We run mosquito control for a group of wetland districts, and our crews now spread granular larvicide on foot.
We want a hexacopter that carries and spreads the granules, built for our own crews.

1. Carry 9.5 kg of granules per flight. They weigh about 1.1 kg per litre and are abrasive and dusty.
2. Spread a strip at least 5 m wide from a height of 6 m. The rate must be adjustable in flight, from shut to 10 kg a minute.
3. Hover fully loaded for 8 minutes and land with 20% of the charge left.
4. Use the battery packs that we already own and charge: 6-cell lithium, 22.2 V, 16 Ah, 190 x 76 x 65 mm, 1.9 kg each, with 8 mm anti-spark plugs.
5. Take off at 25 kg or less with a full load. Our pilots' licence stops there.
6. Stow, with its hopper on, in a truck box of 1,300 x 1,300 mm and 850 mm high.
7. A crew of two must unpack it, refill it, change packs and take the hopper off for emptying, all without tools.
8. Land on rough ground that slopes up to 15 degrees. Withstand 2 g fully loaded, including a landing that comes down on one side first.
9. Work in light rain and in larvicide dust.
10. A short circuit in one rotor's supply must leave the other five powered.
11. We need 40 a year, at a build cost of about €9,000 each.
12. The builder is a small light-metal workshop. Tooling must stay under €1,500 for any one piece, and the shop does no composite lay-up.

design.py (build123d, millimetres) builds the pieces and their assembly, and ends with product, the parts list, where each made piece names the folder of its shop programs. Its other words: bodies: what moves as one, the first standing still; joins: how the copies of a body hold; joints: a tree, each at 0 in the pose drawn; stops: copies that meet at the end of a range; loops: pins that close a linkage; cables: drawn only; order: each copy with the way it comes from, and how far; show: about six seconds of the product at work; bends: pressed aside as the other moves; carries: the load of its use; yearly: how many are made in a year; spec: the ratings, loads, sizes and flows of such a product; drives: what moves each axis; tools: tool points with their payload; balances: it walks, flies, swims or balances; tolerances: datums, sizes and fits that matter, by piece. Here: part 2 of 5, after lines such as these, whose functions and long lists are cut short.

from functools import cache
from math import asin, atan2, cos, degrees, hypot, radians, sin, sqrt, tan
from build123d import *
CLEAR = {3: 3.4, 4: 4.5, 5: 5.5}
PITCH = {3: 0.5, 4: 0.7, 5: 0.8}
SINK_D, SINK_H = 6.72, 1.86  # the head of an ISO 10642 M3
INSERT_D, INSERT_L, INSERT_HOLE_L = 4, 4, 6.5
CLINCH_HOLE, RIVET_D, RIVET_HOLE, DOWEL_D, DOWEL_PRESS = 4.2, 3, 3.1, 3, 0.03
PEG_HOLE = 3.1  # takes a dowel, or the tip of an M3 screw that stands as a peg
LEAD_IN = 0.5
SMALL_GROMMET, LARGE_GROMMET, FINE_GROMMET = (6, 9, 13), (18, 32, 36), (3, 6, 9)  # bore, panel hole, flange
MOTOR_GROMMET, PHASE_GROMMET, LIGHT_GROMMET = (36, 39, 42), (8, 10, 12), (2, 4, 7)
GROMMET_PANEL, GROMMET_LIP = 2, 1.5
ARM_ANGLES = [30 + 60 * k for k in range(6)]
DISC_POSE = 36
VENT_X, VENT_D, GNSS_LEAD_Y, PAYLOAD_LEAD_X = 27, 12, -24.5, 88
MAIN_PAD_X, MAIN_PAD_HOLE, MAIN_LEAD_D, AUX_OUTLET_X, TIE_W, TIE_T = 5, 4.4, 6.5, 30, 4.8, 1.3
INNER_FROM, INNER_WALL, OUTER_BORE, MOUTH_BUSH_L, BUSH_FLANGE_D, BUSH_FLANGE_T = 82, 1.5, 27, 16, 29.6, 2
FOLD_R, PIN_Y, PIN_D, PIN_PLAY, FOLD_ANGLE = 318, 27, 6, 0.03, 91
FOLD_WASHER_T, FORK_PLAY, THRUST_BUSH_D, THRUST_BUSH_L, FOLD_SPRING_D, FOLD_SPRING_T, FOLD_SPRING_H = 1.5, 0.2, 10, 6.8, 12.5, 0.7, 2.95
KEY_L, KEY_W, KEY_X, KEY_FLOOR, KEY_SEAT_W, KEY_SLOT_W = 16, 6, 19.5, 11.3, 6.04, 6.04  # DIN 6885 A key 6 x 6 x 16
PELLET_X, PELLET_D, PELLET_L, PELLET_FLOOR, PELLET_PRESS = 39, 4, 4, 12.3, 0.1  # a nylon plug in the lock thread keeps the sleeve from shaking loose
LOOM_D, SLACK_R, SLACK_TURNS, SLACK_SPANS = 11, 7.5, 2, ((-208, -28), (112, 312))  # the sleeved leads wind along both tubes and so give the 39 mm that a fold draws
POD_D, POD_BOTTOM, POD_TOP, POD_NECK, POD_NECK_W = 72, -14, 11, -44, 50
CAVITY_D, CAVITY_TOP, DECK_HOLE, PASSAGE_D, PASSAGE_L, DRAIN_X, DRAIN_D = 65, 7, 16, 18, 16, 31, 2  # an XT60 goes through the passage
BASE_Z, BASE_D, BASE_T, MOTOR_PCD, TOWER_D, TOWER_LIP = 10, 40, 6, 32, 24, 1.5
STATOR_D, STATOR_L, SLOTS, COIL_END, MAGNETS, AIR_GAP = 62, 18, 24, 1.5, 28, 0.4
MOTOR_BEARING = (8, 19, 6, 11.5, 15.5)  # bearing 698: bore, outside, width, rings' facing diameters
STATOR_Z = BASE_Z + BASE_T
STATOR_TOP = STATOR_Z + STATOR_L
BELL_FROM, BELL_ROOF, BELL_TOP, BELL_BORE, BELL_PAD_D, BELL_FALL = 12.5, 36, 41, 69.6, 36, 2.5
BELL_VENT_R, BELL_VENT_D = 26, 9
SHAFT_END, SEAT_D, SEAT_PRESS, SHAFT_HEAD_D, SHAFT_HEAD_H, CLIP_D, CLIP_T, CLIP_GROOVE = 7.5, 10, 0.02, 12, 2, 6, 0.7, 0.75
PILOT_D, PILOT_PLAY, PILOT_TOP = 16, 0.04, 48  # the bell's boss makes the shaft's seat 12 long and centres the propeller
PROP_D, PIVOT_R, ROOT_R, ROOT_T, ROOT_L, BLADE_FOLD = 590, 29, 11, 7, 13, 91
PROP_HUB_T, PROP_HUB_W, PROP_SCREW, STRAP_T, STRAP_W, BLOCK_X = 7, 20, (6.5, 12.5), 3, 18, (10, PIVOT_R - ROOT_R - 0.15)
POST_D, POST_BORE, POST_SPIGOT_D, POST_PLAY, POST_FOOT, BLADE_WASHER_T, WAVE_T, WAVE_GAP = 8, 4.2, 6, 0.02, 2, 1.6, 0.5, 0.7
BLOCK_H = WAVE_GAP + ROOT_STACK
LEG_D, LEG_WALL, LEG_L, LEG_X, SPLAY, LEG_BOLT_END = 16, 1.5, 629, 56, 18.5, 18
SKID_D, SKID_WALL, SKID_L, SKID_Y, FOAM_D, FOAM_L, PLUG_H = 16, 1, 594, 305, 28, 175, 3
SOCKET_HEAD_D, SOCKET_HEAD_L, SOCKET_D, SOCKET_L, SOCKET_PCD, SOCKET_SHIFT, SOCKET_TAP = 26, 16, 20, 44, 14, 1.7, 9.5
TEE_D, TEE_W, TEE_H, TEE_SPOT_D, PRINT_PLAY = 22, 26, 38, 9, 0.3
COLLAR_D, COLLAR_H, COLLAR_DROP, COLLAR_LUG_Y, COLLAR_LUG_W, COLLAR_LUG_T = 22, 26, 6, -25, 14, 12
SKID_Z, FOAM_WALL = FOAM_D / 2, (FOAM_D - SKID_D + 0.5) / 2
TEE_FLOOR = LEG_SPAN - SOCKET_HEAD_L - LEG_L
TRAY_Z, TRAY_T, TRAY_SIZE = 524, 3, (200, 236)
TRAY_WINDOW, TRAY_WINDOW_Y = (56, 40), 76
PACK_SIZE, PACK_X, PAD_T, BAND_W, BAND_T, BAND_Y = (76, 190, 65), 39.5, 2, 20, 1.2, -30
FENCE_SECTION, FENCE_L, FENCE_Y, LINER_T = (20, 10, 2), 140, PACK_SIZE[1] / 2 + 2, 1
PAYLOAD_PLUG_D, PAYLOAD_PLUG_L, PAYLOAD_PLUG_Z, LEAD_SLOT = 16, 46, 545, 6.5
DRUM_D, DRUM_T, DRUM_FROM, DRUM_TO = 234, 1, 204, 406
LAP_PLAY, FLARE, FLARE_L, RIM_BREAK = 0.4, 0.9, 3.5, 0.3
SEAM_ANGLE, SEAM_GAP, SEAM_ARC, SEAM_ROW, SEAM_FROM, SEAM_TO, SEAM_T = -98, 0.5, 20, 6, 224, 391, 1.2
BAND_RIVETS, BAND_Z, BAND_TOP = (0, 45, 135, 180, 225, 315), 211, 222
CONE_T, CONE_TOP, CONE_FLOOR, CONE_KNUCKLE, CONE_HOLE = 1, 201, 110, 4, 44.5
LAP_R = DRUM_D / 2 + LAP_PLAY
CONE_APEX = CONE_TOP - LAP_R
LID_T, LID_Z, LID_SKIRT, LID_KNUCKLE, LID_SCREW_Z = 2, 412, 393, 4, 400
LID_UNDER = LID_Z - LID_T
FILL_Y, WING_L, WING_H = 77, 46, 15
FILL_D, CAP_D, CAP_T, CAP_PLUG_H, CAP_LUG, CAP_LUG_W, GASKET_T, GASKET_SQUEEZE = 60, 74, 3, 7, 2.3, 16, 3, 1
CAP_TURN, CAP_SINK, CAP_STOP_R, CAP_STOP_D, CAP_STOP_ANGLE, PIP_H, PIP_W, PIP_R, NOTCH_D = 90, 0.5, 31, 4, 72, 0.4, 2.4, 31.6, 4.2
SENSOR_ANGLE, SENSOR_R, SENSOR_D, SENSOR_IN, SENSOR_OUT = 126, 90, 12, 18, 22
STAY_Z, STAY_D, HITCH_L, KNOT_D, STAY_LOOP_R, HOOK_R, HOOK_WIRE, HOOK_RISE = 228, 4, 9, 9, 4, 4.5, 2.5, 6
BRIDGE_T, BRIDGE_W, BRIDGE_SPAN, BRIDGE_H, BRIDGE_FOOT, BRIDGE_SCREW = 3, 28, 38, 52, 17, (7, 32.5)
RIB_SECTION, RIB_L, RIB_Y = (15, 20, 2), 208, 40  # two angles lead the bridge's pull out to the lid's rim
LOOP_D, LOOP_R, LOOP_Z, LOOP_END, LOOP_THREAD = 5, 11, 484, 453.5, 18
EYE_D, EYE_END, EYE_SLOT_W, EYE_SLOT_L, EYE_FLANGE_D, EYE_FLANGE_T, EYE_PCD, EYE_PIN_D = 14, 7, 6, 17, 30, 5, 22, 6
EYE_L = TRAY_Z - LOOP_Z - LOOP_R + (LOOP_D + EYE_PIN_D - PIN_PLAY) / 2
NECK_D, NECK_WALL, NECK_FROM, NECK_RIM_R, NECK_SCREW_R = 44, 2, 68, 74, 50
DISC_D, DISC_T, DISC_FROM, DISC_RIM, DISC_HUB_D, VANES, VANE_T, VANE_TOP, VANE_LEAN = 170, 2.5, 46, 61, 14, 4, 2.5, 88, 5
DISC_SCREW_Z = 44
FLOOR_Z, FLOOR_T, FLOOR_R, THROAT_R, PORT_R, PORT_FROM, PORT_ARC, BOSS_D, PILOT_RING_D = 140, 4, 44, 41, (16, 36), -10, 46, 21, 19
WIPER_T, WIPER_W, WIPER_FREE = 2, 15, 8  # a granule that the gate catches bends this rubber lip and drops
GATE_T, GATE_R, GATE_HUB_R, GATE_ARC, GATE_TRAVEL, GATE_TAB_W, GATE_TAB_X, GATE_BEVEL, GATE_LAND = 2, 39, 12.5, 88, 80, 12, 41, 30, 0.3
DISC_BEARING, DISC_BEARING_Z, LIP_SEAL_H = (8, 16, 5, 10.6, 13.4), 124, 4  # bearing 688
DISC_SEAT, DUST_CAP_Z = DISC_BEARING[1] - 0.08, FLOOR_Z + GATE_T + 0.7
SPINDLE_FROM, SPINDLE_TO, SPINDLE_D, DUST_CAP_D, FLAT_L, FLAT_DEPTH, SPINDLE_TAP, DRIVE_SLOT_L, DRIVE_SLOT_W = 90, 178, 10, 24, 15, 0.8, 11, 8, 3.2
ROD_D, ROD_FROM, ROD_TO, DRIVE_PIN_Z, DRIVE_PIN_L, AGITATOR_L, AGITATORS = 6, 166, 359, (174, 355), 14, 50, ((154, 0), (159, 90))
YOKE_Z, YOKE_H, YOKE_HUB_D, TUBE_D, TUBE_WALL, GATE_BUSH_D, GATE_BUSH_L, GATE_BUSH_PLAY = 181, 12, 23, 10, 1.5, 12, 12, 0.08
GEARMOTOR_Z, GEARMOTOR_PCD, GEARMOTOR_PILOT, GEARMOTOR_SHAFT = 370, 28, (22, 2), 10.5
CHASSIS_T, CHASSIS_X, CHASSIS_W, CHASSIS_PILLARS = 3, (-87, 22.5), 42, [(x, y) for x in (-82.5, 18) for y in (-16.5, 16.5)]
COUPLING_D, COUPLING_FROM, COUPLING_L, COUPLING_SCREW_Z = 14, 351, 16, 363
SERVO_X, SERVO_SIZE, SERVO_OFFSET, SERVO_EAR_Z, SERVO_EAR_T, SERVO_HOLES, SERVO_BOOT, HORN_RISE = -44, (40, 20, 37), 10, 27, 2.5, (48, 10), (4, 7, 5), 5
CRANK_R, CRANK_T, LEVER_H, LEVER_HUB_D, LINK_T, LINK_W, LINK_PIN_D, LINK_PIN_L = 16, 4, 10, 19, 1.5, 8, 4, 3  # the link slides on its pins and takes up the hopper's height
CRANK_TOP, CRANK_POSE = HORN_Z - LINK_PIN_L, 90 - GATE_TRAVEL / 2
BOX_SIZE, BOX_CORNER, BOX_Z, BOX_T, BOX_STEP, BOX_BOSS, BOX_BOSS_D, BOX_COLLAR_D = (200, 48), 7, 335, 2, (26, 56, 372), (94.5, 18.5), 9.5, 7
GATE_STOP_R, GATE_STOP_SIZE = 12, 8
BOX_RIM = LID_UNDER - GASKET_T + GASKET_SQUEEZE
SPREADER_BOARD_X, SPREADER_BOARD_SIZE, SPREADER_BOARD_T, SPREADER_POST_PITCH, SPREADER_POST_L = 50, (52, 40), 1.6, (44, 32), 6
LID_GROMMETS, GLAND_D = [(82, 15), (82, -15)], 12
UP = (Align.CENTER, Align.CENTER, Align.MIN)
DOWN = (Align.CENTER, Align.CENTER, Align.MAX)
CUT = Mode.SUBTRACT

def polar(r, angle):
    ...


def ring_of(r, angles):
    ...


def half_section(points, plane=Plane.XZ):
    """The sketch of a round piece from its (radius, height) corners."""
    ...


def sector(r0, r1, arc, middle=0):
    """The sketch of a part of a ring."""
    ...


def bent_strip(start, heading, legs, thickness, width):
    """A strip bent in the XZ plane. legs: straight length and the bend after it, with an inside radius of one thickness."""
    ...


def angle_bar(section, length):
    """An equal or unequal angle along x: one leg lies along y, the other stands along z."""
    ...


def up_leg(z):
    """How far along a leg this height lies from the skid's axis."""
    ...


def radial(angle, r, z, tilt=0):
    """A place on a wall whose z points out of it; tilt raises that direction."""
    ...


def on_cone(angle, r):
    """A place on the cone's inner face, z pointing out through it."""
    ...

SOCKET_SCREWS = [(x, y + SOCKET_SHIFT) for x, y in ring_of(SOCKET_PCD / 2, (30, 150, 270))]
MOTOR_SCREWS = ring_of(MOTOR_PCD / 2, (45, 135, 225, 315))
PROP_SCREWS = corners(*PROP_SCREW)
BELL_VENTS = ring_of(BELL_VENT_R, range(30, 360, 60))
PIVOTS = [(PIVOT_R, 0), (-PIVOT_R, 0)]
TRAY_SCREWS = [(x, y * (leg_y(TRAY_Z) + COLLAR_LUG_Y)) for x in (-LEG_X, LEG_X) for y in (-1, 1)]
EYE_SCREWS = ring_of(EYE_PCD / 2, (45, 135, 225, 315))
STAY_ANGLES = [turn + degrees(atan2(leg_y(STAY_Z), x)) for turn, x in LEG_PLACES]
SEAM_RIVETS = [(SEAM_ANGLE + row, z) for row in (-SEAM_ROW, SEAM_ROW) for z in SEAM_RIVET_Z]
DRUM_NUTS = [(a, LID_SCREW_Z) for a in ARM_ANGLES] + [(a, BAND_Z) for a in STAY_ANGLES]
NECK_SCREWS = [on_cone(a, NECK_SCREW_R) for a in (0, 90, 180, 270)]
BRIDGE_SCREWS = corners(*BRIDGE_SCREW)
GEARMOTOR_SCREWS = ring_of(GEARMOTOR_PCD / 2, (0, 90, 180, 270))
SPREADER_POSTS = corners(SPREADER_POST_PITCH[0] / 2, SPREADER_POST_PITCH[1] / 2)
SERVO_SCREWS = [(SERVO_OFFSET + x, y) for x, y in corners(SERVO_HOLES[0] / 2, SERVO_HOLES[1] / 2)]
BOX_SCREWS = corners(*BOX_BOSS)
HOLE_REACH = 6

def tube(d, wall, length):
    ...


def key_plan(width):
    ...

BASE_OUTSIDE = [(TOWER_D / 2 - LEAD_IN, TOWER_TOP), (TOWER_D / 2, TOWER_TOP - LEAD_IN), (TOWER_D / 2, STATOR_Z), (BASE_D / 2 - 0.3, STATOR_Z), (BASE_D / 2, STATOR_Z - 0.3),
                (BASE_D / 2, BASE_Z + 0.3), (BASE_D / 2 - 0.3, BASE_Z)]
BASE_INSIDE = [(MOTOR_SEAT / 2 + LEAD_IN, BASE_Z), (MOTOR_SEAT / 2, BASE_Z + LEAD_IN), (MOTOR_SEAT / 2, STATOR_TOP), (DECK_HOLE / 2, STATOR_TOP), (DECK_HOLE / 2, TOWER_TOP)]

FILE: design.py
def make_motor_base():
    section = half_section(BASE_OUTSIDE + BASE_INSIDE)
    with BuildPart() as base:
        revolve(section, Axis.Z)
        with Locations(*MOTOR_SCREWS):  # the motor foot: four M4 on a circle of 32
            Hole(4 / 2)
    return base.part


RACE_SPACER = (MOTOR_BEARING[1] - 0.1, DECK_HOLE, STATOR_TOP - BASE_Z - 2 * MOTOR_BEARING[2])  # outside, bore, length


def make_race_spacer():
    outside, bore, length = RACE_SPACER
    with BuildPart() as spacer:
        Cylinder(outside / 2, length, align=UP)
        chamfer(spacer.edges().sort_by(Axis.Z)[-1], 0.3)
        Hole(bore / 2)
    return spacer.part


BELL_BOSS = [(PILOT_D / 2 - LEAD_IN, PILOT_TOP), ((PILOT_D - PILOT_PLAY) / 2, PILOT_TOP - LEAD_IN), ((PILOT_D - PILOT_PLAY) / 2, BELL_TOP)]
BELL_OUTSIDE = [(BELL_PAD_D / 2, BELL_TOP), (POD_D / 2 - 1, BELL_TOP - BELL_FALL), (POD_D / 2, BELL_TOP - BELL_FALL - 1), (POD_D / 2, BELL_FROM)]
BELL_INSIDE = [(BELL_BORE / 2 + 0.3, BELL_FROM), (BELL_BORE / 2, BELL_FROM + 0.3), (BELL_BORE / 2, STATOR_TOP), (BELL_BORE / 2 - 1.5, STATOR_TOP), (BELL_BORE / 2 - 1.5, BELL_ROOF)]


def make_bell():
    section = half_section([*BELL_BOSS, *BELL_OUTSIDE, *BELL_INSIDE, (SEAT_D / 2, BELL_ROOF), (SEAT_D / 2, PILOT_TOP)])
    with BuildPart() as bell:
        revolve(section, Axis.Z)
        with Locations(*PROP_SCREWS):
            Hole(3 / 2)
        with Locations(*BELL_VENTS):
            Hole(BELL_VENT_D / 2)
    return bell.part


def shaft_line(stock=0):
    """The rotor shaft from its clip end to its head, with stock on the seats that are ground."""
    journal, seat = MOTOR_BEARING[0] / 2 + stock, (SEAT_D + SEAT_PRESS) / 2 + stock
    return [(journal - LEAD_IN, SHAFT_END), (journal, SHAFT_END + LEAD_IN), (journal, STATOR_TOP), (seat - 0.3, STATOR_TOP), (seat, STATOR_TOP + 0.8), (seat, PILOT_TOP),
            (SHAFT_HEAD_D / 2, PILOT_TOP), (SHAFT_HEAD_D / 2, PILOT_TOP + SHAFT_HEAD_H - LEAD_IN), (SHAFT_HEAD_D / 2 - LEAD_IN, PILOT_TOP + SHAFT_HEAD_H)]


def make_motor_shaft():
    section = half_section([(0, SHAFT_END), *shaft_line(), (0, PILOT_TOP + SHAFT_HEAD_H)])
    groove = tube(SHAFT_HEAD_D, (SHAFT_HEAD_D - CLIP_D) / 2, CLIP_GROOVE)
    with BuildPart() as shaft:
        revolve(section, Axis.Z)
        with Locations((0, 0, BASE_Z - CLIP_GROOVE)):
            add(groove, mode=CUT)
    return shaft.part


def make_propeller_hub():
    """A reamed seat for each blade post; the two blocks stop the blades when they are folded."""
    ears = 2 * PROP_SCREW[0] + 8, 2 * PROP_SCREW[1] + 8
    with BuildPart() as hub:
        with BuildSketch() as plan:
            SlotCenterToCenter(2 * PIVOT_R, PROP_HUB_W)
            RectangleRounded(*ears, 3)
            fillet([v for v in plan.vertices() if abs(abs(v.X) - ears[0] / 2) < 0.01 and abs(abs(v.Y) - PROP_HUB_W / 2) < 0.01], 3.2)
        extrude(amount=PROP_HUB_T)
        with BuildSketch(Plane.XY.offset(PROP_HUB_T)):
            with PolarLocations(sum(BLOCK_X) / 2, 2):
                RectangleRounded(BLOCK_X[1] - BLOCK_X[0], STRAP_W, 1)
        extrude(amount=BLOCK_H)
        Hole(PILOT_D / 2)
        chamfer(hub.edges().filter_by(GeomType.CIRCLE).group_by(Axis.Z)[0].sort_by_distance((0, 0, 0))[0], LEAD_IN)
        with Locations(*PROP_SCREWS):
            Hole(CLEAR[3] / 2)
        with Locations(*[(x, y, PROP_HUB_T) for x, y in PIVOTS]):
            Cylinder(POST_SPIGOT_D / 2, POST_FOOT + 0.2, align=DOWN, mode=CUT)
            Cylinder(POST_SPIGOT_D / 2 - 0.1, POST_FOOT + 0.8, align=DOWN, mode=CUT)
            Hole(4 / 2)
    return hub.part


POST_TOP, POST_SPIGOT_R = BLOCK_H + STRAP_T - 0.1, (POST_SPIGOT_D - POST_PLAY) / 2
POST_LINE = [(POST_SPIGOT_R - 0.2, POST_TOP), (POST_SPIGOT_R, POST_TOP - 0.2), (POST_SPIGOT_R, BLOCK_H), (POST_D / 2, BLOCK_H), (POST_D / 2, 0), (POST_SPIGOT_R, 0), (POST_SPIGOT_R, -POST_FOOT)]


def make_blade_post():
    """A steel sleeve whose spigots stand in hub and strap: it takes the blade's pull of 1.6 kN at both ends, at 80 MPa."""
    section = half_section([*POST_LINE, (POST_BORE / 2, -POST_FOOT), (POST_BORE / 2, POST_TOP)])
    with BuildPart() as post:
        revolve(section, Axis.Z)
    return post.part


def make_propeller_strap():
    with BuildPart() as strap:
        with BuildSketch():
            SlotCenterToCenter(2 * PIVOT_R, STRAP_W)
        extrude(amount=STRAP_T)
        with Locations(*PIVOTS):
            Hole(POST_SPIGOT_D / 2)
    return strap.part


# ---------------------------------------------------------------- Landing gear and tray
SOCKET_OUTSIDE = [(SOCKET_D / 2 - LEAD_IN, -SOCKET_L), (SOCKET_D / 2, LEAD_IN - SOCKET_L), (SOCKET_D / 2, -SOCKET_HEAD_L - (SOCKET_HEAD_D - SOCKET_D) / 2),
                  (SOCKET_HEAD_D / 2, -SOCKET_HEAD_L), (SOCKET_HEAD_D / 2, 5)]
SOCKET_INSIDE = [(LEG_D / 2 + 0.05 + LEAD_IN, -SOCKET_L), (LEG_D / 2 + 0.05, LEAD_IN - SOCKET_L), (LEG_D / 2 + 0.05, -SOCKET_HEAD_L)]
SOCKET_BOLT_Z = -SOCKET_HEAD_L - LEG_BOLT_END


def make_leg_socket():
    """z runs up the leg; the slanted top lies on the lower plate."""
    section = half_section([*SOCKET_OUTSIDE, (0, SOCKET_OUTSIDE[-1][1]), (0, -SOCKET_HEAD_L), *SOCKET_INSIDE[::-1]])
    top = Plane.XY.rotated((-SPLAY, 0, 0))
    with BuildPart() as socket:
        revolve(section, Axis.Z)
        split(bisect_by=top, keep=Keep.BOTTOM)
        with Locations(top), Locations(*SOCKET_SCREWS):
            Cylinder(4 / 2, SOCKET_TAP, align=DOWN, mode=CUT)
            Cylinder((4 - PITCH[4]) / 2, SOCKET_TAP + 1.5, align=DOWN, mode=CUT)
        with Locations(radial(0, 0, SOCKET_BOLT_Z)):
            Hole(CLEAR[3] / 2)
    return socket.part


COLLAR_BOLT_Z = up_leg(TRAY_Z) - COLLAR_DROP
LEG_HOLES = (LEG_BOLT_END, COLLAR_BOLT_Z - TEE_FLOOR, LEG_L - LEG_BOLT_END)


def make_leg():
    stock = tube(LEG_D, LEG_WALL, LEG_L)
    with BuildPart() as leg:
        add(stock)
        with Locations(*[radial(0, 0, z) for z in LEG_HOLES]):
            Hole(CLEAR[3] / 2)
    return leg.part


def make_tee():
    with BuildPart() as tee:
        Cylinder(TEE_D / 2, TEE_W, rotation=(0, 90, 0))
        Cylinder(TEE_D / 2 - 0.25, TEE_H, align=UP)
        Cylinder((SKID_D + PRINT_PLAY) / 2, TEE_W, rotation=(0, 90, 0), mode=CUT)
        with Locations((0, 0, TEE_FLOOR)):
            Cylinder((LEG_D + PRINT_PLAY) / 2, TEE_H, align=UP, mode=CUT)
        circles = tee.edges().filter_by(GeomType.CIRCLE)
        chamfer(circles.group_by(Axis.Z)[-1] + circles.group_by(Axis.X)[0] + circles.group_by(Axis.X)[-1], LEAD_IN)
        with Locations(radial(0, 0, TEE_FLOOR + LEG_BOLT_END), Rot(90, 0, 0)):
            Hole(CLEAR[3] / 2)
            with Locations(Pos(0, 0, SOCKET_D / 2), Rot(180, 0, 0) * Pos(0, 0, SOCKET_D / 2)):
                Cylinder(TEE_SPOT_D / 2, 2, align=UP, mode=CUT)
    return tee.part


def make_skid():
    stock = tube(SKID_D, SKID_WALL, SKID_L)
    with BuildPart() as skid:
        add(stock)
        with Locations(*[radial(90, 0, SKID_L / 2 + x) for x in (-LEG_X, LEG_X)]):
            Hole(CLEAR[3] / 2)
    return skid.part


def make_skid_foam():
    return tube(FOAM_D, FOAM_WALL, FOAM_L)


def make_skid_plug():
    bore = SKID_D / 2 - SKID_WALL
    section = half_section([(0, PLUG_H), (FOAM_D / 2 - 3.5, PLUG_H), (FOAM_D / 2 - 1, 1), (FOAM_D / 2 - 1, 0), (bore - 0.05, 0), (bore - 0.05, -13), (bore - 1, -14), (bore - 2.5, -14),
                            (bore - 2.5, 0), (0, 0)])
    with BuildPart() as plug:
        revolve(section, Axis.Z)
    return plug.part


COLLAR_ON_LEG = Rot(SPLAY, 0, 0) * Pos(0, 0, -COLLAR_DROP)


def make_leg_collar():
    """Bolted through the slanting leg; the tray lies on its level lug, whose top is z = 0."""
    with BuildPart() as collar:
        with BuildSketch():
            with Locations((0, COLLAR_LUG_Y / 2)):
                SlotCenterToCenter(-COLLAR_LUG_Y, COLLAR_LUG_W, rotation=90)
        extrude(amount=-COLLAR_LUG_T)
        with Locations((0, COLLAR_LUG_Y)):
            Hole(CLEAR[4] / 2)
        with Locations(COLLAR_ON_LEG):
            Cylinder(COLLAR_D / 2, COLLAR_H)
            Cylinder((LEG_D + PRINT_PLAY) / 2, 2 * COLLAR_H, mode=CUT)
            with Locations(radial(0, SOCKET_D / 2, 0), radial(180, SOCKET_D / 2, 0)):
                Cylinder(TEE_SPOT_D / 2, 2, align=UP, mode=CUT)
                Cylinder(CLEAR[3] / 2, SOCKET_D / 2, mode=CUT)
    return collar.part


def make_tray():
    with BuildPart() as tray:
        with BuildSketch():
            RectangleRounded(*TRAY_SIZE, 8)
            with Locations(*TRAY_SCREWS):
                Circle(CLEAR[4] / 2, mode=CUT)
            with Locations((PAYLOAD_LEAD_X, 0)):  # open to the edge, so that the lead leaves with the hopper
                Circle(SMALL_GROMMET[1] / 2, mode=CUT)
                Rectangle(TRAY_SIZE[0] / 2, LEAD_SLOT, align=(Align.MIN, Align.CENTER), mode=CUT)
            with PolarLocations(0, 2), Locations(*[(PACK_X + side * (PACK_SIZE[0] + BAND_T) / 2, BAND_Y) for side in (-1, 1)]):
                SlotOverall(BAND_W + 4, 3, rotation=90, mode=CUT)
            with Locations((0, -TRAY_WINDOW_Y), (0, TRAY_WINDOW_Y)):
                RectangleRounded(*TRAY_WINDOW, 10, mode=CUT)
        extrude(amount=TRAY_T)
        with Locations(*[(x, y, TRAY_T) for x, y in EYE_SCREWS]):  # the heads lie flush, so the packs slide out level
            CounterSinkHole(CLEAR[3] / 2, SINK_D / 2, counter_sink_angle=90)
    return tray.part


FENCE_HOLES = [(x, y - FENCE_Y) for x, y in TRAY_SCREWS if y > 0]


def make_pack_fence():
    """Guides the packs in, and stops them endways."""
    stock = angle_bar(FENCE_SECTION, FENCE_L)
    with BuildPart() as fence:
        add(stock)
        with Locations(*FENCE_HOLES):
            Hole(CLEAR[4] / 2)
    return fence.part


def make_battery_pad():
    with BuildPart() as pad:
        with BuildSketch():
            RectangleRounded(PACK_SIZE[0] - 6, PACK_SIZE[1] - 10, 5)
            SlotOverall(120, 30, rotation=90, mode=CUT)
        extrude(amount=PAD_T)
    return pad.part


# ---------------------------------------------------------------- Hopper; heights as in the craft
DRUM_ARC = 360 - degrees(SEAM_GAP / (DRUM_D / 2))
DRUM_HOLES = [(a, z, RIVET_HOLE) for a, z in SEAM_RIVETS] + [(a, BAND_Z, RIVET_HOLE) for a in BAND_RIVETS] + [(a, z, CLINCH_HOLE) for a, z in DRUM_NUTS]


def make_drum():
    with BuildPart() as drum:
        with BuildSketch(Plane.XZ.rotated((0, 0, SEAM_ANGLE + (360 - DRUM_ARC) / 2))):
            with Locations((DRUM_D / 2, DRUM_FROM)):
                Rectangle(DRUM_T, DRUM_TO - DRUM_FROM, align=(Align.MAX, Align.MIN))
        revolve(axis=Axis.Z, revolution_arc=DRUM_ARC)
        for angle, z, d in DRUM_HOLES:
            with Locations(radial(angle, DRUM_D / 2, z)):
                Cylinder(d / 2, HOLE_REACH, mode=CUT)
    return drum.part


def make_seam_strap():
    plan = Plane.XY.offset(SEAM_FROM) * sector(DRUM_D / 2, DRUM_D / 2 + SEAM_T, SEAM_ARC, SEAM_ANGLE)
    with BuildPart() as strap:
        extrude(plan, SEAM_TO - SEAM_FROM, dir=(0, 0, 1))
        with Locations(*[radial(a, DRUM_D / 2, z) for a, z in SEAM_RIVETS]):
            Cylinder(RIVET_HOLE / 2, HOLE_REACH, mode=CUT)
    return strap.part


def spun_section(corners, knuckle, thickness, side):
    """The wall of a spun piece: its inner face runs through the corners, rounded by the knuckle radius."""
    with BuildSketch(Plane.XZ) as section:
        with BuildLine():
            FilletPolyline(*corners, radius=knuckle)
            offset(amount=thickness, side=side)
        make_face()
    return section.sketch


CONE_LINE = [(CONE_HOLE / 2, CONE_FLOOR), (CONE_FLOOR - CONE_APEX, CONE_FLOOR), (LAP_R, CONE_TOP), (LAP_R, BAND_TOP - FLARE_L), (LAP_R + FLARE, BAND_TOP)]
CONE_HOLES = ([(radial(a, LAP_R, BAND_Z), RIVET_HOLE) for a in BAND_RIVETS] + [(radial(a, LAP_R, BAND_Z), CLEAR[3]) for a in STAY_ANGLES]
              + [(place, CLEAR[3]) for place in NECK_SCREWS] + [(on_cone(SENSOR_ANGLE, SENSOR_R), SENSOR_D + 0.25)])


def make_cone():
    """The outer edge of its flared rim, which a hand meets, is broken."""
    section = spun_section(CONE_LINE, CONE_KNUCKLE, CONE_T, Side.RIGHT)
    with BuildPart() as cone:
        revolve(section, Axis.Z)
        chamfer(cone.edges().filter_by(GeomType.CIRCLE).sort_by(SortBy.RADIUS)[-1], RIM_BREAK)
        for place, d in CONE_HOLES:
            with Locations(place):
                Cylinder(d / 2, HOLE_REACH, mode=CUT)
    return cone.part


LID_LINE = [(MOTOR_GROMMET[1] / 2, LID_UNDER), (LAP_R, LID_UNDER), (LAP_R, LID_SKIRT + FLARE_L), (LAP_R + FLARE, LID_SKIRT)]
LID_HOLES = {CLEAR[3]: CHASSIS_PILLARS + BOX_SCREWS, CLEAR[4]: BRIDGE_SCREWS, CLINCH_HOLE: [(SPREADER_BOARD_X + x, y) for x, y in SPREADER_POSTS], FINE_GROMMET[1]: LID_GROMMETS,
             GLAND_D + 0.2: [(PAYLOAD_LEAD_X, 0)]}
CAP_STOP_SLOT = CAP_STOP_D + 2 * PRINT_PLAY


def fill_opening():
    """The cap's stop pins run in two arcs, through which its lugs come out after a quarter turn; its pips drop into two notches when it is shut."""
    arc, middles = CAP_TURN - 2 * degrees(PRINT_PLAY / CAP_STOP_R), [CAP_STOP_ANGLE + CAP_TURN / 2 + turn for turn in (0, 180)]
    arcs = [sector(FILL_D / 4, CAP_STOP_R + CAP_STOP_SLOT / 2, arc, middle) for middle in middles]
    with BuildSketch() as opening:
        with Locations((0, FILL_Y)):
            Circle(FILL_D / 2)
            add(arcs)
            with Locations(*ring_of(CAP_STOP_R, [middle + side * arc / 2 for middle in middles for side in (-1, 1)])):
                Circle(CAP_STOP_SLOT / 2)
            with PolarLocations(FILL_D / 2, 2):
                Circle(NOTCH_D / 2)
    return opening.sketch


def make_lid():
    section, opening = spun_section(LID_LINE, LID_KNUCKLE, LID_T, Side.LEFT), fill_opening()
    with BuildPart() as lid:
        revolve(section, Axis.Z)
        with BuildSketch(Plane.XY.offset(LID_UNDER)):
            add(opening)
            for d, spots in LID_HOLES.items():
                with Locations(*spots):
                    Circle(d / 2)
        extrude(amount=LID_T, mode=CUT)
        with Locations(*[radial(a, LAP_R, LID_SCREW_Z) for a in ARM_ANGLES]):
            Cylinder(CLEAR[3] / 2, HOLE_REACH, mode=CUT)
    return lid.part


def make_fill_cap():
    """A quarter-turn cap; z = 0 is the lid's top. The lugs' ramps draw it down on its gasket, two pins stop it, and the gasket's push holds a pip on each lug in its notch."""
    plug, seat, ramp, foot = FILL_D / 2 - PRINT_PLAY, GASKET_T - GASKET_SQUEEZE, -LID_T - GASKET_SQUEEZE - LEAD_IN, 1 - CAP_PLUG_H
    section = half_section([(0, seat + CAP_T), (CAP_D / 2 - 1, seat + CAP_T), (CAP_D / 2, seat + CAP_T - 1), (CAP_D / 2, seat), (PIP_R, seat), (PIP_R, CAP_SINK), (plug, CAP_SINK),
                            (plug, foot), (plug - 1, -CAP_PLUG_H), (plug - 2.5, -CAP_PLUG_H), (plug - 2.5, seat), (0, seat)])
    with BuildPart() as cap:
        revolve(section, Axis.Z)
        for side in (-1, 1):
            with BuildSketch(Plane.YZ.offset(side * (plug - 1.5))):
                Polygon((-CAP_LUG_W / 2, foot), (CAP_LUG_W / 2, foot), (CAP_LUG_W / 2, ramp), (CAP_LUG_W / 4, -LID_T), (-CAP_LUG_W / 4, -LID_T), (-CAP_LUG_W / 2, ramp), align=None)
            extrude(amount=side * (CAP_LUG + 1.5))
            with BuildSketch(Plane.YZ.offset(side * (plug - 1.5))):
                Polygon((-PIP_W / 2, -LID_T), (PIP_W / 2, -LID_T), (0, PIP_H - LID_T), align=None)
            extrude(amount=side * (PIP_R - plug + 1.5))
        with Locations((0, 0, seat)), PolarLocations(CAP_STOP_R, 2, CAP_STOP_ANGLE):
            Cylinder(CAP_STOP_D / 2, seat - foot, align=DOWN)
        with BuildSketch(Plane.XZ.rotated((0, 0, DISC_POSE))) as wing:
            Polygon((-WING_L / 3, seat + 1), (WING_L / 3, seat + 1), (WING_L / 2, seat + CAP_T + WING_H), (0, seat + CAP_T + WING_H / 2), (-WING_L / 2, seat + CAP_T + WING_H), align=None)
            fillet([v for v in wing.vertices() if v.Y > seat + CAP_T], 1.5)
        extrude(amount=2.5, both=True)
    return cap.part


def make_cap_gasket():
    return tube(CAP_D, CAP_D / 2 - CAP_STOP_R - CAP_STOP_SLOT / 2, GASKET_T)


RIB_HOLES = [(x, RIB_Y - y) for x, y in BRIDGE_SCREWS if y > 0]


def make_lid_rib():
    stock = angle_bar(RIB_SECTION, RIB_L)
    with BuildPart() as rib:
        add(stock)
        with Locations(*RIB_HOLES):
            Hole(CLEAR[4] / 2)
    return rib.part


BRIDGE_LEGS = [(BRIDGE_FOOT - BRIDGE_T, 90), (BRIDGE_H - 4 * BRIDGE_T, -90), (BRIDGE_SPAN - 2 * BRIDGE_T, -90), (BRIDGE_H - 4 * BRIDGE_T, 90), (BRIDGE_FOOT - BRIDGE_T, 0)]


def make_bridge():
    """Spans the gearmotor along its own x, and hangs the hopper."""
    strip = bent_strip((-BRIDGE_SPAN / 2 - BRIDGE_T - BRIDGE_FOOT, BRIDGE_T / 2), 0, BRIDGE_LEGS, BRIDGE_T, BRIDGE_W)
    with BuildPart() as bridge:
        add(strip)
        with Locations(*[(y, x) for x, y in BRIDGE_SCREWS]):
            Hole(CLEAR[4] / 2)
        with Locations((-LOOP_R, 0), (LOOP_R, 0)):
            Hole(CLEAR[LOOP_D] / 2)
    return bridge.part


def make_hanger_loop():
    with BuildPart() as loop:
        with BuildLine(Plane.XZ):
            Line((-LOOP_R, LOOP_END), (-LOOP_R, LOOP_Z))
            CenterArc((0, LOOP_Z), LOOP_R, 180, -180)
            Line((LOOP_R, LOOP_Z), (LOOP_R, LOOP_END))
        with BuildSketch(Plane.XY.offset(LOOP_END)):
            with Locations((-LOOP_R, 0)):
                Circle(LOOP_D / 2)
        sweep()
    return loop.part


EYE_FOOT = -EYE_L - EYE_END
EYE_LINE = [(EYE_D / 2 - 1.5, EYE_FOOT), (EYE_D / 2, EYE_FOOT + 1.5), (EYE_D / 2, -EYE_FLANGE_T), (EYE_FLANGE_D / 2 - LEAD_IN, -EYE_FLANGE_T), (EYE_FLANGE_D / 2, LEAD_IN - EYE_FLANGE_T),
            (EYE_FLANGE_D / 2, 0)]


def make_hanger_eye():
    """A clevis under the tray: with its pin pulled and the stays unhooked, the hopper comes off to be filled or tipped out."""
    section = half_section([(0, EYE_FOOT), *EYE_LINE, (0, 0)])
    with BuildPart() as eye:
        revolve(section, Axis.Z)
        with Locations((0, 0, EYE_FOOT)):
            Box(EYE_SLOT_W, EYE_D, EYE_SLOT_L, align=UP, mode=CUT)
        with Locations(radial(0, 0, -EYE_L)):
            Hole(EYE_PIN_D / 2)
        with Locations(*EYE_SCREWS):
            Hole(3 / 2)
    return eye.part


# ---------------------------------------------------------------- Spreader; heights as in the craft
PORT_EDGES = [Rot(0, 0, PORT_FROM + turn) for turn in (0, 180)]


def port_plan(setback):
    """One port, its closing edge along x; that side is set back for the wiper."""
    opening = sector(*PORT_R, PORT_ARC, PORT_ARC / 2)
    with BuildSketch() as plan:
        add(opening)
        with Locations((PORT_R[0], 0)):
            Rectangle(PORT_R[1] - PORT_R[0], setback, align=(Align.MIN, Align.MAX))
    return plan.sketch

def make_neck():
    """Seats in the cone from above: a funnel down to the floor with its two ports, the bearing boss and the spout."""
    spout, seat, lip = NECK_D / 2 - NECK_WALL, DISC_SEAT / 2, DISC_BEARING[4] / 2
    shoulder, under = CONE_FLOOR + 1.5, FLOOR_Z - FLOOR_T
    section = half_section([(spout, NECK_FROM), (NECK_D / 2, NECK_FROM), (NECK_D / 2, shoulder), (shoulder - CONE_APEX, shoulder), (NECK_RIM_R, CONE_APEX + NECK_RIM_R),
                            (NECK_RIM_R - 0.8, CONE_APEX + NECK_RIM_R + 0.8), (FLOOR_R, FLOOR_Z), (PILOT_RING_D / 2, FLOOR_Z),
                            (PILOT_RING_D / 2, FLOOR_Z + GATE_T + 0.2), (seat + 0.3, FLOOR_Z + GATE_T + 0.2), (seat, FLOOR_Z + 1), (seat, DISC_BEARING_Z), (lip, DISC_BEARING_Z),
                            (lip, DISC_BEARING_Z - 2), (seat + 0.5, DISC_BEARING_Z - 2), (BOSS_D / 2, DISC_BEARING_Z), (BOSS_D / 2, under), (THROAT_R, under),
                            (spout, under - THROAT_R + spout)])
    port, wiper_seat = (Plane.XY.offset(FLOOR_Z) * port_plan(setback) for setback in (WIPER_FREE, WIPER_W))
    with BuildPart() as neck:
        revolve(section, Axis.Z)
        for edge in PORT_EDGES:
            extrude(edge * port, FLOOR_T, dir=(0, 0, -1), mode=CUT)
            extrude(edge * wiper_seat, WIPER_T, dir=(0, 0, -1), mode=CUT)
        with Locations(*NECK_SCREWS):
            Cylinder(INSERT_D / 2, INSERT_HOLE_L, align=DOWN, mode=CUT)
    return neck.part


def make_wiper():
    with BuildPart() as wiper:
        Box(PORT_R[1] - PORT_R[0] - PRINT_PLAY, WIPER_W, WIPER_T, align=(Align.CENTER, Align.MAX, Align.MIN))
    return wiper.part


def make_disc():
    rise = (DISC_RIM - DISC_FROM) / (DISC_D - DISC_HUB_D) * 2
    shaft = DISC_BEARING[0] / 2 + 0.1
    section = half_section([(CLEAR[4] / 2, DISC_SCREW_Z), (DISC_HUB_D / 2, DISC_SCREW_Z), (DISC_HUB_D / 2, DISC_FROM), (DISC_D / 2, DISC_RIM), (DISC_D / 2, DISC_RIM + DISC_T),
                            (DISC_HUB_D / 2 + 6, DISC_FROM + DISC_T + 6 * rise), (DISC_HUB_D / 2, DISC_FROM + 12), (DISC_HUB_D / 2, DISC_BEARING_Z - 6),
                            (DISC_BEARING[3] / 2 + 0.4, DISC_BEARING_Z - 3), (DISC_BEARING[3] / 2 + 0.4, DISC_BEARING_Z), (shaft + 0.3, DISC_BEARING_Z), (shaft, DISC_BEARING_Z - 0.5),
                            (shaft, SPINDLE_FROM - 0.5), (CLEAR[4] / 2, SPINDLE_FROM - 0.5)])
    gap = NECK_D / 2 + 2
    with BuildPart() as disc:
        revolve(section, Axis.Z)
        for k in range(VANES):
            with BuildSketch(Plane.XZ.rotated((0, 0, 360 * k / VANES))):
                Polygon((DISC_HUB_D / 2 + 3, DISC_FROM + 2), (DISC_D / 2 - 0.5, DISC_RIM + 1), (DISC_D / 2 - 0.5, DISC_RIM + 6), (DISC_D / 2 - VANE_LEAN, VANE_TOP), (gap, VANE_TOP),
                        (gap, NECK_FROM - 8), align=None)
            extrude(amount=VANE_T / 2, both=True)
        with Locations((DISC_BEARING[0] / 2 - FLAT_DEPTH + 0.1, 0, SPINDLE_FROM - 1)):  # the key for the spindle's flat
            Box(2, 6, FLAT_L, align=(Align.MIN, Align.CENTER, Align.MIN))
    return disc.part


SPINDLE_SHOULDER = DISC_BEARING_Z + 2 * DISC_BEARING[2]
SPINDLE_LOWER = [(DISC_BEARING[0] / 2 - LEAD_IN, SPINDLE_FROM), (DISC_BEARING[0] / 2, SPINDLE_FROM + LEAD_IN), (DISC_BEARING[0] / 2, SPINDLE_SHOULDER),
                 (SPINDLE_D / 2 - 0.3, SPINDLE_SHOULDER), (SPINDLE_D / 2, SPINDLE_SHOULDER + 0.8), (SPINDLE_D / 2, DUST_CAP_Z), (DUST_CAP_D / 2, DUST_CAP_Z), (DUST_CAP_D / 2, DUST_CAP_Z + 1)]
SPINDLE_UPPER = [(SPINDLE_D / 2 - LEAD_IN, SPINDLE_TO), (SPINDLE_D / 2, SPINDLE_TO - LEAD_IN), (SPINDLE_D / 2, DUST_CAP_Z + 1 + (DUST_CAP_D - SPINDLE_D) / 2), (DUST_CAP_D / 2, DUST_CAP_Z + 1)]
ROD_BORE, ROD_BORE_END = ROD_D + 0.1, ROD_FROM - 2


def make_spindle():
    """Runs in the neck's bearings; its conical dust cap shields the lip seal and keeps the gate down. The rod's pin drops into its slot."""
    section = half_section([(0, SPINDLE_FROM), *SPINDLE_LOWER, *SPINDLE_UPPER[-2::-1], (ROD_BORE / 2, SPINDLE_TO), (ROD_BORE / 2, ROD_BORE_END), (0, ROD_BORE_END)])
    with BuildPart() as spindle:
        revolve(section, Axis.Z)
        with Locations((0, 0, SPINDLE_FROM)):
            Cylinder(4 / 2, SPINDLE_TAP, align=UP, mode=CUT)
            Cylinder((4 - PITCH[4]) / 2, SPINDLE_TAP + 2, align=UP, mode=CUT)
            with Locations((DISC_BEARING[0] / 2 - FLAT_DEPTH, 0)):
                Box(2, 8, FLAT_L, align=(Align.MIN, Align.CENTER, Align.MIN), mode=CUT)
        with Locations((0, 0, SPINDLE_TO)):
            Box(SPINDLE_D, DRIVE_SLOT_W, DRIVE_SLOT_L, align=DOWN, mode=CUT)
        with Locations(*[radial(a, 0, z) for z, a in AGITATORS]):
            Hole(DOWEL_D / 2)
    return spindle.part


def make_drive_rod():
    with BuildPart() as rod:
        with Locations((0, 0, ROD_FROM)):
            Cylinder(ROD_D / 2, ROD_TO - ROD_FROM, align=UP)
        chamfer(rod.edges().filter_by(GeomType.CIRCLE), LEAD_IN)
        with Locations(*[radial(0, 0, z) for z in DRIVE_PIN_Z]):
            Hole(DOWEL_D / 2)
    return rod.part


def make_coupling():
    """Pinned to the rod; its set screw bears on the flat of the motor's shaft."""
    with BuildPart() as coupling:
        with Locations((0, 0, COUPLING_FROM)):
            Cylinder(COUPLING_D / 2, COUPLING_L, align=UP)
            chamfer(coupling.edges().filter_by(GeomType.CIRCLE), LEAD_IN)
            Hole(ROD_BORE / 2)
        with Locations(radial(0, 0, DRIVE_PIN_Z[1])):
            Hole(DOWEL_D / 2)
        with Locations(radial(90, 0, COUPLING_SCREW_Z)):
            Cylinder(3 / 2, COUPLING_D, align=UP, mode=CUT)
    return coupling.part


GATE_TAB, GATE_BORE = YOKE_Z + YOKE_H - FLOOR_Z - 2 * GATE_T, PILOT_RING_D + 0.4
GATE_LEGS = [(GATE_TAB, 90), (2 * (GATE_TAB_X - GATE_T), 90), (GATE_TAB, 0)]


def gate_plan():
    blades = [sector(PILOT_RING_D / 2, GATE_R, GATE_ARC, a) for a in (0, 180)]
    with BuildSketch() as plan:
        Circle(GATE_HUB_R)
        add(blades)
        Rectangle(GATE_LEGS[1][0], GATE_TAB_W)
        Circle(GATE_BORE / 2, mode=CUT)
    return plan.sketch


GATE_EDGES, BEVEL_R = [turn - GATE_ARC / 2 for turn in (0, 180)], (GATE_HUB_R + 1, GATE_R + 1)


def make_gate():
    """Two blades over the ports, bevelled where they close; two tabs rise on either side of the agitator to the yoke."""
    stirrup = bent_strip((-GATE_TAB_X - GATE_T / 2, YOKE_Z + YOKE_H), -90, GATE_LEGS, GATE_T, GATE_TAB_W)
    plan = Plane.XY.offset(FLOOR_Z) * gate_plan()
    with BuildPart() as gate:
        add(stirrup)
        extrude(plan, GATE_T, dir=(0, 0, 1))
        Hole(GATE_BORE / 2, 2 * YOKE_Z)
        for angle in GATE_EDGES:
            with BuildSketch(Plane(origin=(*polar(BEVEL_R[0], angle), FLOOR_Z + GATE_LAND), x_dir=(*polar(1, angle + 90), 0), z_dir=(*polar(1, angle), 0))):
                Polygon((0, 0), (GATE_T / tan(radians(GATE_BEVEL)), GATE_T), (0, GATE_T), align=None)
            extrude(amount=BEVEL_R[1] - BEVEL_R[0], mode=CUT)
        with Locations(radial(0, 0, YOKE_Z + YOKE_H / 2)):
            Hole(CLEAR[3] / 2)
    return gate.part


YOKE_SCREWS = [radial(a, GATE_TAB_X, YOKE_Z + YOKE_H / 2) for a in (0, 180)]
YOKE_PEGS = [radial(a, YOKE_HUB_D / 2, YOKE_Z + YOKE_H / 2) for a in (90, 270)]


def make_yoke():
    with BuildPart() as yoke:
        with BuildSketch(Plane.XY.offset(YOKE_Z)) as plan:
            Circle(YOKE_HUB_D / 2)
            Rectangle(2 * GATE_TAB_X, GATE_TAB_W - 2)
            fillet([v for v in plan.vertices() if abs(v.X) < YOKE_HUB_D / 2], 3)
            Circle(TUBE_D / 2 + 0.1, mode=CUT)
        extrude(amount=YOKE_H)
        with Locations(*YOKE_SCREWS):
            Cylinder(INSERT_D / 2, INSERT_HOLE_L, align=DOWN, mode=CUT)
        with Locations(YOKE_PEGS[0]):
            Hole(INSERT_D / 2)
    return yoke.part


LEVER_SCREW_Z, LEVER_BORE = -LEVER_H / 2 - 1, TUBE_D + 0.1
LEVER_PEGS = [radial(a, LEVER_HUB_D / 2, LEVER_SCREW_Z) for a in (90, 270)]
TUBE_HOLES = [(90, YOKE_H / 2), (CRANK_POSE + 90, CRANK_TOP + LEVER_SCREW_Z - YOKE_Z)]


def make_gate_tube():
    """Yoke and lever are bonded on it, so it has no backlash; the tips of two screws in each clock it."""
    stock = tube(TUBE_D, TUBE_WALL, CRANK_TOP - YOKE_Z)
    with BuildPart() as sleeve:
        add(stock)
        with Locations(*[radial(a, 0, z) for a, z in TUBE_HOLES]):
            Hole(PEG_HOLE / 2)
    return sleeve.part


def make_gate_lever():
    with BuildPart() as lever:
        with BuildSketch() as plan:
            Circle(LEVER_HUB_D / 2)
            with Locations((CRANK_R / 2, 0)):
                SlotCenterToCenter(CRANK_R, LINK_W)
            fillet([v for v in plan.vertices() if 0 < v.X < LEVER_HUB_D / 2], 3.5)
        extrude(amount=-CRANK_T)
        Cylinder(LEVER_HUB_D / 2, LEVER_H, align=DOWN)
        Hole(LEVER_BORE / 2)
        with Locations((CRANK_R, 0)):
            Hole(3 / 2)
        with Locations(LEVER_PEGS[0]):
            Hole(3 / 2)
    return lever.part


LINK_EYES = [(0, 0), (SERVO_X, 0)]


def make_gate_link():
    with BuildPart() as link:
        with BuildSketch():
            with Locations((SERVO_X / 2, 0)):
                SlotCenterToCenter(abs(SERVO_X), LINK_W)
        extrude(amount=LINK_T)
        with Locations(*LINK_EYES):
            Hole(LINK_PIN_D / 2)
    return link.part


CHASSIS_TAPS = [(SERVO_X - x, y) for x, y in SERVO_SCREWS]


def make_drive_plate():
    """Hangs under the lid on four pillars. The gearmotor stands on it, and the servo slides into its side, horn down and lead free."""
    with BuildPart() as plate:
        with BuildSketch():
            with Locations((sum(CHASSIS_X) / 2, 0)):
                RectangleRounded(CHASSIS_X[1] - CHASSIS_X[0], CHASSIS_W, 4)
            with Locations((SERVO_X - SERVO_OFFSET, -SERVO_SIZE[1] / 2 - PRINT_PLAY)):
                Rectangle(SERVO_SIZE[0] + 2 * PRINT_PLAY, CHASSIS_W, align=(Align.CENTER, Align.MIN), mode=CUT)
            Circle(GEARMOTOR_PILOT[0] / 2 + 0.1, mode=CUT)
            with Locations(*GEARMOTOR_SCREWS, *CHASSIS_PILLARS):
                Circle(CLEAR[3] / 2, mode=CUT)
        extrude(amount=CHASSIS_T)
        with Locations(*CHASSIS_TAPS):
            Hole(3 / 2)
    return plate.part


def box_plan(inset):
    with BuildSketch() as plan:
        RectangleRounded(BOX_SIZE[0] - 2 * inset, BOX_SIZE[1] - 2 * inset, BOX_CORNER - inset)
    return plan.sketch


def box_body(inset):
    """Deep round the linkage, shallow under the board; inset by the wall it is the room inside."""
    plan, (foot, knee, shelf), floor = box_plan(inset), BOX_STEP, BOX_Z + inset
    shift = inset * tan(atan2(shelf - BOX_Z, knee - foot) / 2)
    with BuildPart() as body:
        extrude(Plane.XY.offset(floor) * plan, BOX_RIM - floor, dir=(0, 0, 1))
        with BuildSketch(Plane.XZ):
            Polygon((foot - shift, floor), (BOX_SIZE[0], floor), (BOX_SIZE[0], shelf + inset), (knee - shift, shelf + inset), align=None)
        extrude(amount=BOX_SIZE[1], both=True, mode=CUT)
    return body.part


def make_drive_box():
    """Slides up over the finished drive and seals on the lid. It guides the gate tube, and two posts stop the lever clear of the granules."""
    outside, room = box_body(0), box_body(BOX_T)
    with BuildPart() as box:
        add(outside)
        add(room, mode=CUT)
        with Locations(*[(x, y, BOX_RIM) for x, y in BOX_SCREWS]):
            Cylinder(BOX_BOSS_D / 2, INSERT_HOLE_L + 4, align=DOWN)
            Cylinder(BOX_COLLAR_D / 2, LID_UNDER - BOX_RIM, align=UP)
        with Locations(*[(x, y, LID_UNDER) for x, y in BOX_SCREWS]):
            Cylinder(INSERT_D / 2, INSERT_HOLE_L, align=DOWN, mode=CUT)
        with Locations((0, 0, BOX_Z + BOX_T)):
            Cylinder(GATE_BUSH_D / 2 + 3, GATE_BUSH_L, align=DOWN)
            Cylinder(GATE_BUSH_D / 2 + 0.05, GATE_BUSH_L, align=DOWN, mode=CUT)
            for angle, side in ((CRANK_POSE, -1), (CRANK_POSE + GATE_TRAVEL, 1)):
                with Locations(Rot(0, 0, angle) * Pos(GATE_STOP_R + GATE_STOP_SIZE / 2, side * (LINK_W + GATE_STOP_SIZE) / 2)):
                    Box(GATE_STOP_SIZE, GATE_STOP_SIZE, CRANK_TOP - 1 - BOX_Z - BOX_T, align=UP)
    return box.part


def make_box_gasket():
    outside, inside = box_plan(-0.8), box_plan(BOX_T + 0.8)
    with BuildPart() as gasket:
        with BuildSketch():
            add(outside)
            add(inside, mode=CUT)
            with Locations(*BOX_SCREWS):
                Circle(BOX_BOSS_D / 2 + 1)
                Circle(BOX_COLLAR_D / 2 + PRINT_PLAY, mode=CUT)
            add(outside, mode=Mode.INTERSECT)
        extrude(amount=GASKET_T)
    return gasket.part


def make_spreader_board():
    with BuildPart() as board:
        Box(*SPREADER_BOARD_SIZE, SPREADER_BOARD_T, align=UP)
        with Locations(*SPREADER_POSTS):
            Hole(3.2 / 2)
    return board.part


# ---------------------------------------------------------------- Standard parts, to their catalogue sizes
def make_screw(standard, d, length):
    head_d, head_h, key = {"ISO4762": {3: (5.5, 3, 2.5), 4: (7, 4, 3)}, "ISO7380": {3: (5.7, 1.65, 2), 4: (7.6, 2.2, 2.5)}}[standard][d]
    crown = [(head_d / 2, 0.9 * head_h), (0.45 * head_d, head_h)] if standard == "ISO4762" else [(head_d / 2, 0.2 * head_h), (0.4 * head_d, 0.68 * head_h), (0.24 * head_d, head_h)]
    section = half_section([(0, -length), (0.38 * d, -length), (d / 2, 0.12 * d - length), (d / 2, 0), (head_d / 2, 0), *crown, (0, head_h)])
    with BuildPart() as screw:
        revolve(section, Axis.Z)
        with BuildSketch(Plane.XY.offset(head_h)):
            RegularPolygon(key / 2, 6, major_radius=False)
        extrude(amount=-0.55 * head_h, mode=CUT)
    return screw.part


def make_countersunk_screw(length):
    section = half_section([(0, -length), (1.2, -length), (3 / 2, 0.3 - length), (3 / 2, -SINK_H), (SINK_D / 2, 0), (0, 0)])
    with BuildPart() as screw:
        revolve(section, Axis.Z)
        with BuildSketch():
            RegularPolygon(1, 6, major_radius=False)
        extrude(amount=-1.3, mode=CUT)
    return screw.part


def make_set_screw(d, length):
    with BuildPart() as screw:
        Cylinder(d / 2, length, align=DOWN)
        chamfer(screw.edges().group_by(Axis.Z)[0], 0.12 * d)
        with BuildSketch():
            RegularPolygon(d / 4, 6, major_radius=False)
        extrude(amount=-d / 2, mode=CUT)
    return screw.part


def make_shoulder_screw(head_d, head_h, d, length, thread, thread_l):
    with BuildPart() as screw:
        Cylinder(head_d / 2, head_h, align=UP)
        Cylinder(d / 2, length, align=DOWN)
        Cylinder(thread / 2, length + thread_l, align=DOWN)
        with BuildSketch(Plane.XY.offset(head_h)):
            RegularPolygon(d / 4, 6, major_radius=False)
        extrude(amount=-0.6 * head_h, mode=CUT)
    return screw.part


def make_nut(d, locking=True):
    flats, height, collar = {3: (5.5, 2.4, 4), 4: (7, 3.2, 5), 5: (8, 4.7, 6.2)}[d]
    with BuildPart() as nut:
        with BuildSketch():
            RegularPolygon(flats / 2, 6, major_radius=False)
        extrude(amount=height)
        if locking:
            Cylinder(0.47 * flats, collar, align=UP)
        Hole(d / 2)
    return nut.part


def make_washer(bore, outside, thickness):
    return tube(outside, (outside - bore) / 2, thickness)


def make_insert():
    with BuildPart() as insert:
        Cylinder(INSERT_D / 2, INSERT_L, align=DOWN)
        Hole(3 / 2)
    return insert.part


def make_clinch_nut():
    with BuildPart() as nut:
        Cylinder(6.3 / 2, 1.5, align=UP)
        Cylinder(CLINCH_HOLE / 2, 0.9, align=DOWN)
        Hole(3 / 2)
    return nut.part


def make_pillar(length):
    with BuildPart() as pillar:
        with BuildSketch():
            RegularPolygon(5.5 / 2, 6, major_radius=False)
            Circle(3 / 2, mode=CUT)
        extrude(amount=length)
    return pillar.part


def make_rivet(grip):
    crown = [(0.875 * RIVET_D, 0), (0.7 * RIVET_D, 1), (0.35 * RIVET_D, 1.65), (0, 1.8)]
    section = half_section([(RIVET_D / 2, -grip), (RIVET_D / 2, 0), *crown, *[(r, -grip - z) for r, z in crown[::-1]]])
    with BuildPart() as rivet:
        revolve(section, Axis.Z)
    return rivet.part


def make_pin(length):
    with BuildPart() as pin:
        Cylinder(DOWEL_D / 2, length, align=UP)
        chamfer(pin.edges().filter_by(GeomType.CIRCLE), 0.3)
    return pin.part


def make_spring_pin(length):
    """ISO 8752, as it sits in a drilled hole."""
    stock = make_washer(1.8, DOWEL_D + 0.02, length)
    with BuildPart() as pin:
        add(stock)
        chamfer(pin.edges().filter_by(GeomType.CIRCLE).group_by(SortBy.RADIUS)[-1], 0.3)
        Box(DOWEL_D, 0.3, length, align=(Align.MIN, Align.CENTER, Align.MIN), mode=CUT)
    return pin.part


def make_fold_spring():
    """Two nested pairs of disc springs, rim to rim, as fitted; free, the stack is 3.4 high."""
    bore, rim, pair, middle = PIN_D / 2 + 0.1, FOLD_SPRING_D / 2, 2 * FOLD_SPRING_T, FOLD_SPRING_H / 2
    half = [(bore, pair), (bore, 0), (bore + 0.5, 0), (rim, middle - pair)]
    section = half_section([*half, *[(r, FOLD_SPRING_H - z) for r, z in half[::-1]], (rim - 0.5, middle)])
    with BuildPart() as spring:
        revolve(section, Axis.Z)
    return spring.part


def make_pellet():
    with BuildPart() as pellet:
        Cylinder((PELLET_D + PELLET_PRESS) / 2, PELLET_L, align=UP)
    return pellet.part


def make_hanger_pin():
    """z = 0 is under its head; a button in the head lets the two balls sink."""
    with BuildPart() as pin:
        Cylinder((EYE_PIN_D - PIN_PLAY) / 2, EYE_D + 6, align=DOWN)
        chamfer(pin.edges().group_by(Axis.Z)[0], LEAD_IN)
        Cylinder(5, 5, align=UP)
        Cylinder(2, 7, align=UP)
        with Locations((0, 0, -EYE_D - 1)), PolarLocations(EYE_PIN_D / 2 - 0.8, 2):
            Sphere(1.2)
    return pin.part


def make_hook():
    """An open screw hook on a collar; its ring lies in the yz plane."""
    with BuildPart() as hook:
        with BuildSketch(Plane.XZ):
            with Locations((0, HOOK_RISE - HOOK_R)):
                Circle(HOOK_WIRE / 2)
        revolve(axis=Axis((0, 0, HOOK_RISE), (1, 0, 0)), revolution_arc=260)
        Cylinder(3.5, 2, align=UP)
        Cylinder(3 / 2, 6, align=DOWN)
    return hook.part


def make_gland():
    with BuildPart() as gland:
        with BuildSketch():
            RegularPolygon(15 / 2, 6, major_radius=False)
        extrude(amount=3.5)
        with Locations((0, 0, -8)):
            Cylinder(GLAND_D / 2, 14, align=UP)
        with Locations((0, 0, 5.5)):
            Cylinder(16.7 / 2, 16.5, align=UP)
        fillet(gland.edges().group_by(Axis.Z)[-1], 3)
        Hole(3)
    return gland.part


def make_key():
    plan = key_plan(KEY_W)
    with BuildPart() as key:
        extrude(plan, KEY_W, dir=(0, -1, 0))
        chamfer(key.edges().group_by(Axis.Y)[0], 0.3)
    return key.part


def make_e_clip():
    with BuildPart() as clip:
        with BuildSketch():
            Circle(CLIP_D)
            Circle(CLIP_D / 2, mode=CUT)
            Polygon((0, -2.6), (2, -2.6), (7, -3.8), (7, 3.8), (2, 2.6), (0, 2.6), align=None, mode=CUT)
        extrude(amount=CLIP_T)
    return clip.part


def make_inner_ring(bearing):
    return make_washer(bearing[0], bearing[3], bearing[2])


def make_outer_ring(bearing):
    """With its balls and seals."""
    _, outside, width, inner, land = bearing
    side = [(inner / 2 + 0.2, 0.4), (land / 2, 0.4), (land / 2, 0), (outside / 2 - 0.3, 0), (outside / 2, 0.3)]
    section = half_section(side + [(r, width - z) for r, z in side[::-1]])
    with BuildPart() as ring:
        revolve(section, Axis.Z)
    return ring.part


def make_lip_seal():
    outside, bore = DISC_BEARING[1] / 2, SPINDLE_D / 2
    section = half_section([(outside, 0), (outside, LIP_SEAL_H), (bore + 0.8, LIP_SEAL_H), (bore - 0.1, 1.6), (bore + 0.6, 1), (bore + 1.4, 3), (outside - 1, 3), (outside - 1, 0)])
    with BuildPart() as seal:
        revolve(section, Axis.Z)
    return seal.part


def make_grommet(bore, hole, flange, panel=GROMMET_PANEL):
    """Its groove runs from z = 0 up."""
    with BuildPart() as grommet:
        with Locations((0, 0, panel / 2)):
            Cylinder(flange / 2, panel + 2 * GROMMET_LIP)
            chamfer(grommet.edges().filter_by(GeomType.CIRCLE), 0.8)
            Cylinder(flange / 2, panel, mode=CUT)
            Cylinder(hole / 2, panel)
            Hole(bore / 2)
    return grommet.part


def make_pod_grommet():
    """A slit top hat: its flange lies between the tube's end and the pod."""
    with BuildPart() as grommet:
        Cylinder(BUSH_FLANGE_D / 2, BUSH_FLANGE_T, align=DOWN)
        Cylinder(PASSAGE_D / 2, PASSAGE_L - 4, align=UP)
        Hole(LOOM_D / 2)
    return grommet.part


def make_cable_tie():
    """Drawn tight round both main leads; it is too wide for their grommet and takes the pull off the board."""
    with BuildPart() as tie:
        with BuildSketch():
            SlotCenterToCenter(2 * MAIN_PAD_X, MAIN_LEAD_D + 2 * TIE_T)
            with Locations((MAIN_PAD_X + MAIN_LEAD_D / 2, 0)):
                Rectangle(5.5, 6, align=(Align.MIN, Align.CENTER))
            SlotCenterToCenter(2 * MAIN_PAD_X, MAIN_LEAD_D, mode=CUT)
        extrude(amount=TIE_W)
    return tie.part


# ---------------------------------------------------------------- Bought units
def make_stator():
    root, yoke = STATOR_D / 2 - 9.5, STATOR_D / 2 - 2
    with BuildPart() as stator:
        with Locations((0, 0, STATOR_Z)):
            Cylinder(root - 0.5, STATOR_L, align=UP)
            with PolarLocations((root + yoke) / 2, SLOTS):
                Box(yoke - root + 2, 2.4, STATOR_L, align=UP)
            with PolarLocations(STATOR_D / 2 - 1, SLOTS):
                Box(1.7, 6.2, STATOR_L, align=UP)
        with Locations((0, 0, STATOR_Z - COIL_END)), PolarLocations((root + yoke) / 2 - 0.2, SLOTS):
            Box(yoke - root - 0.6, 5.2, STATOR_L + 2 * COIL_END, align=UP)
        Hole(TOWER_D / 2 + 0.03)
    return stator.part


def make_magnet_ring():
    steel = make_washer(BELL_BORE - 2.8, BELL_BORE - 0.06, STATOR_L)
    with BuildPart() as ring:
        add(steel)
        with PolarLocations(STATOR_D / 2 + AIR_GAP, MAGNETS):
            Box(2.2, 5.6, STATOR_L, align=(Align.MIN, Align.CENTER, Align.MIN))
    return ring.part
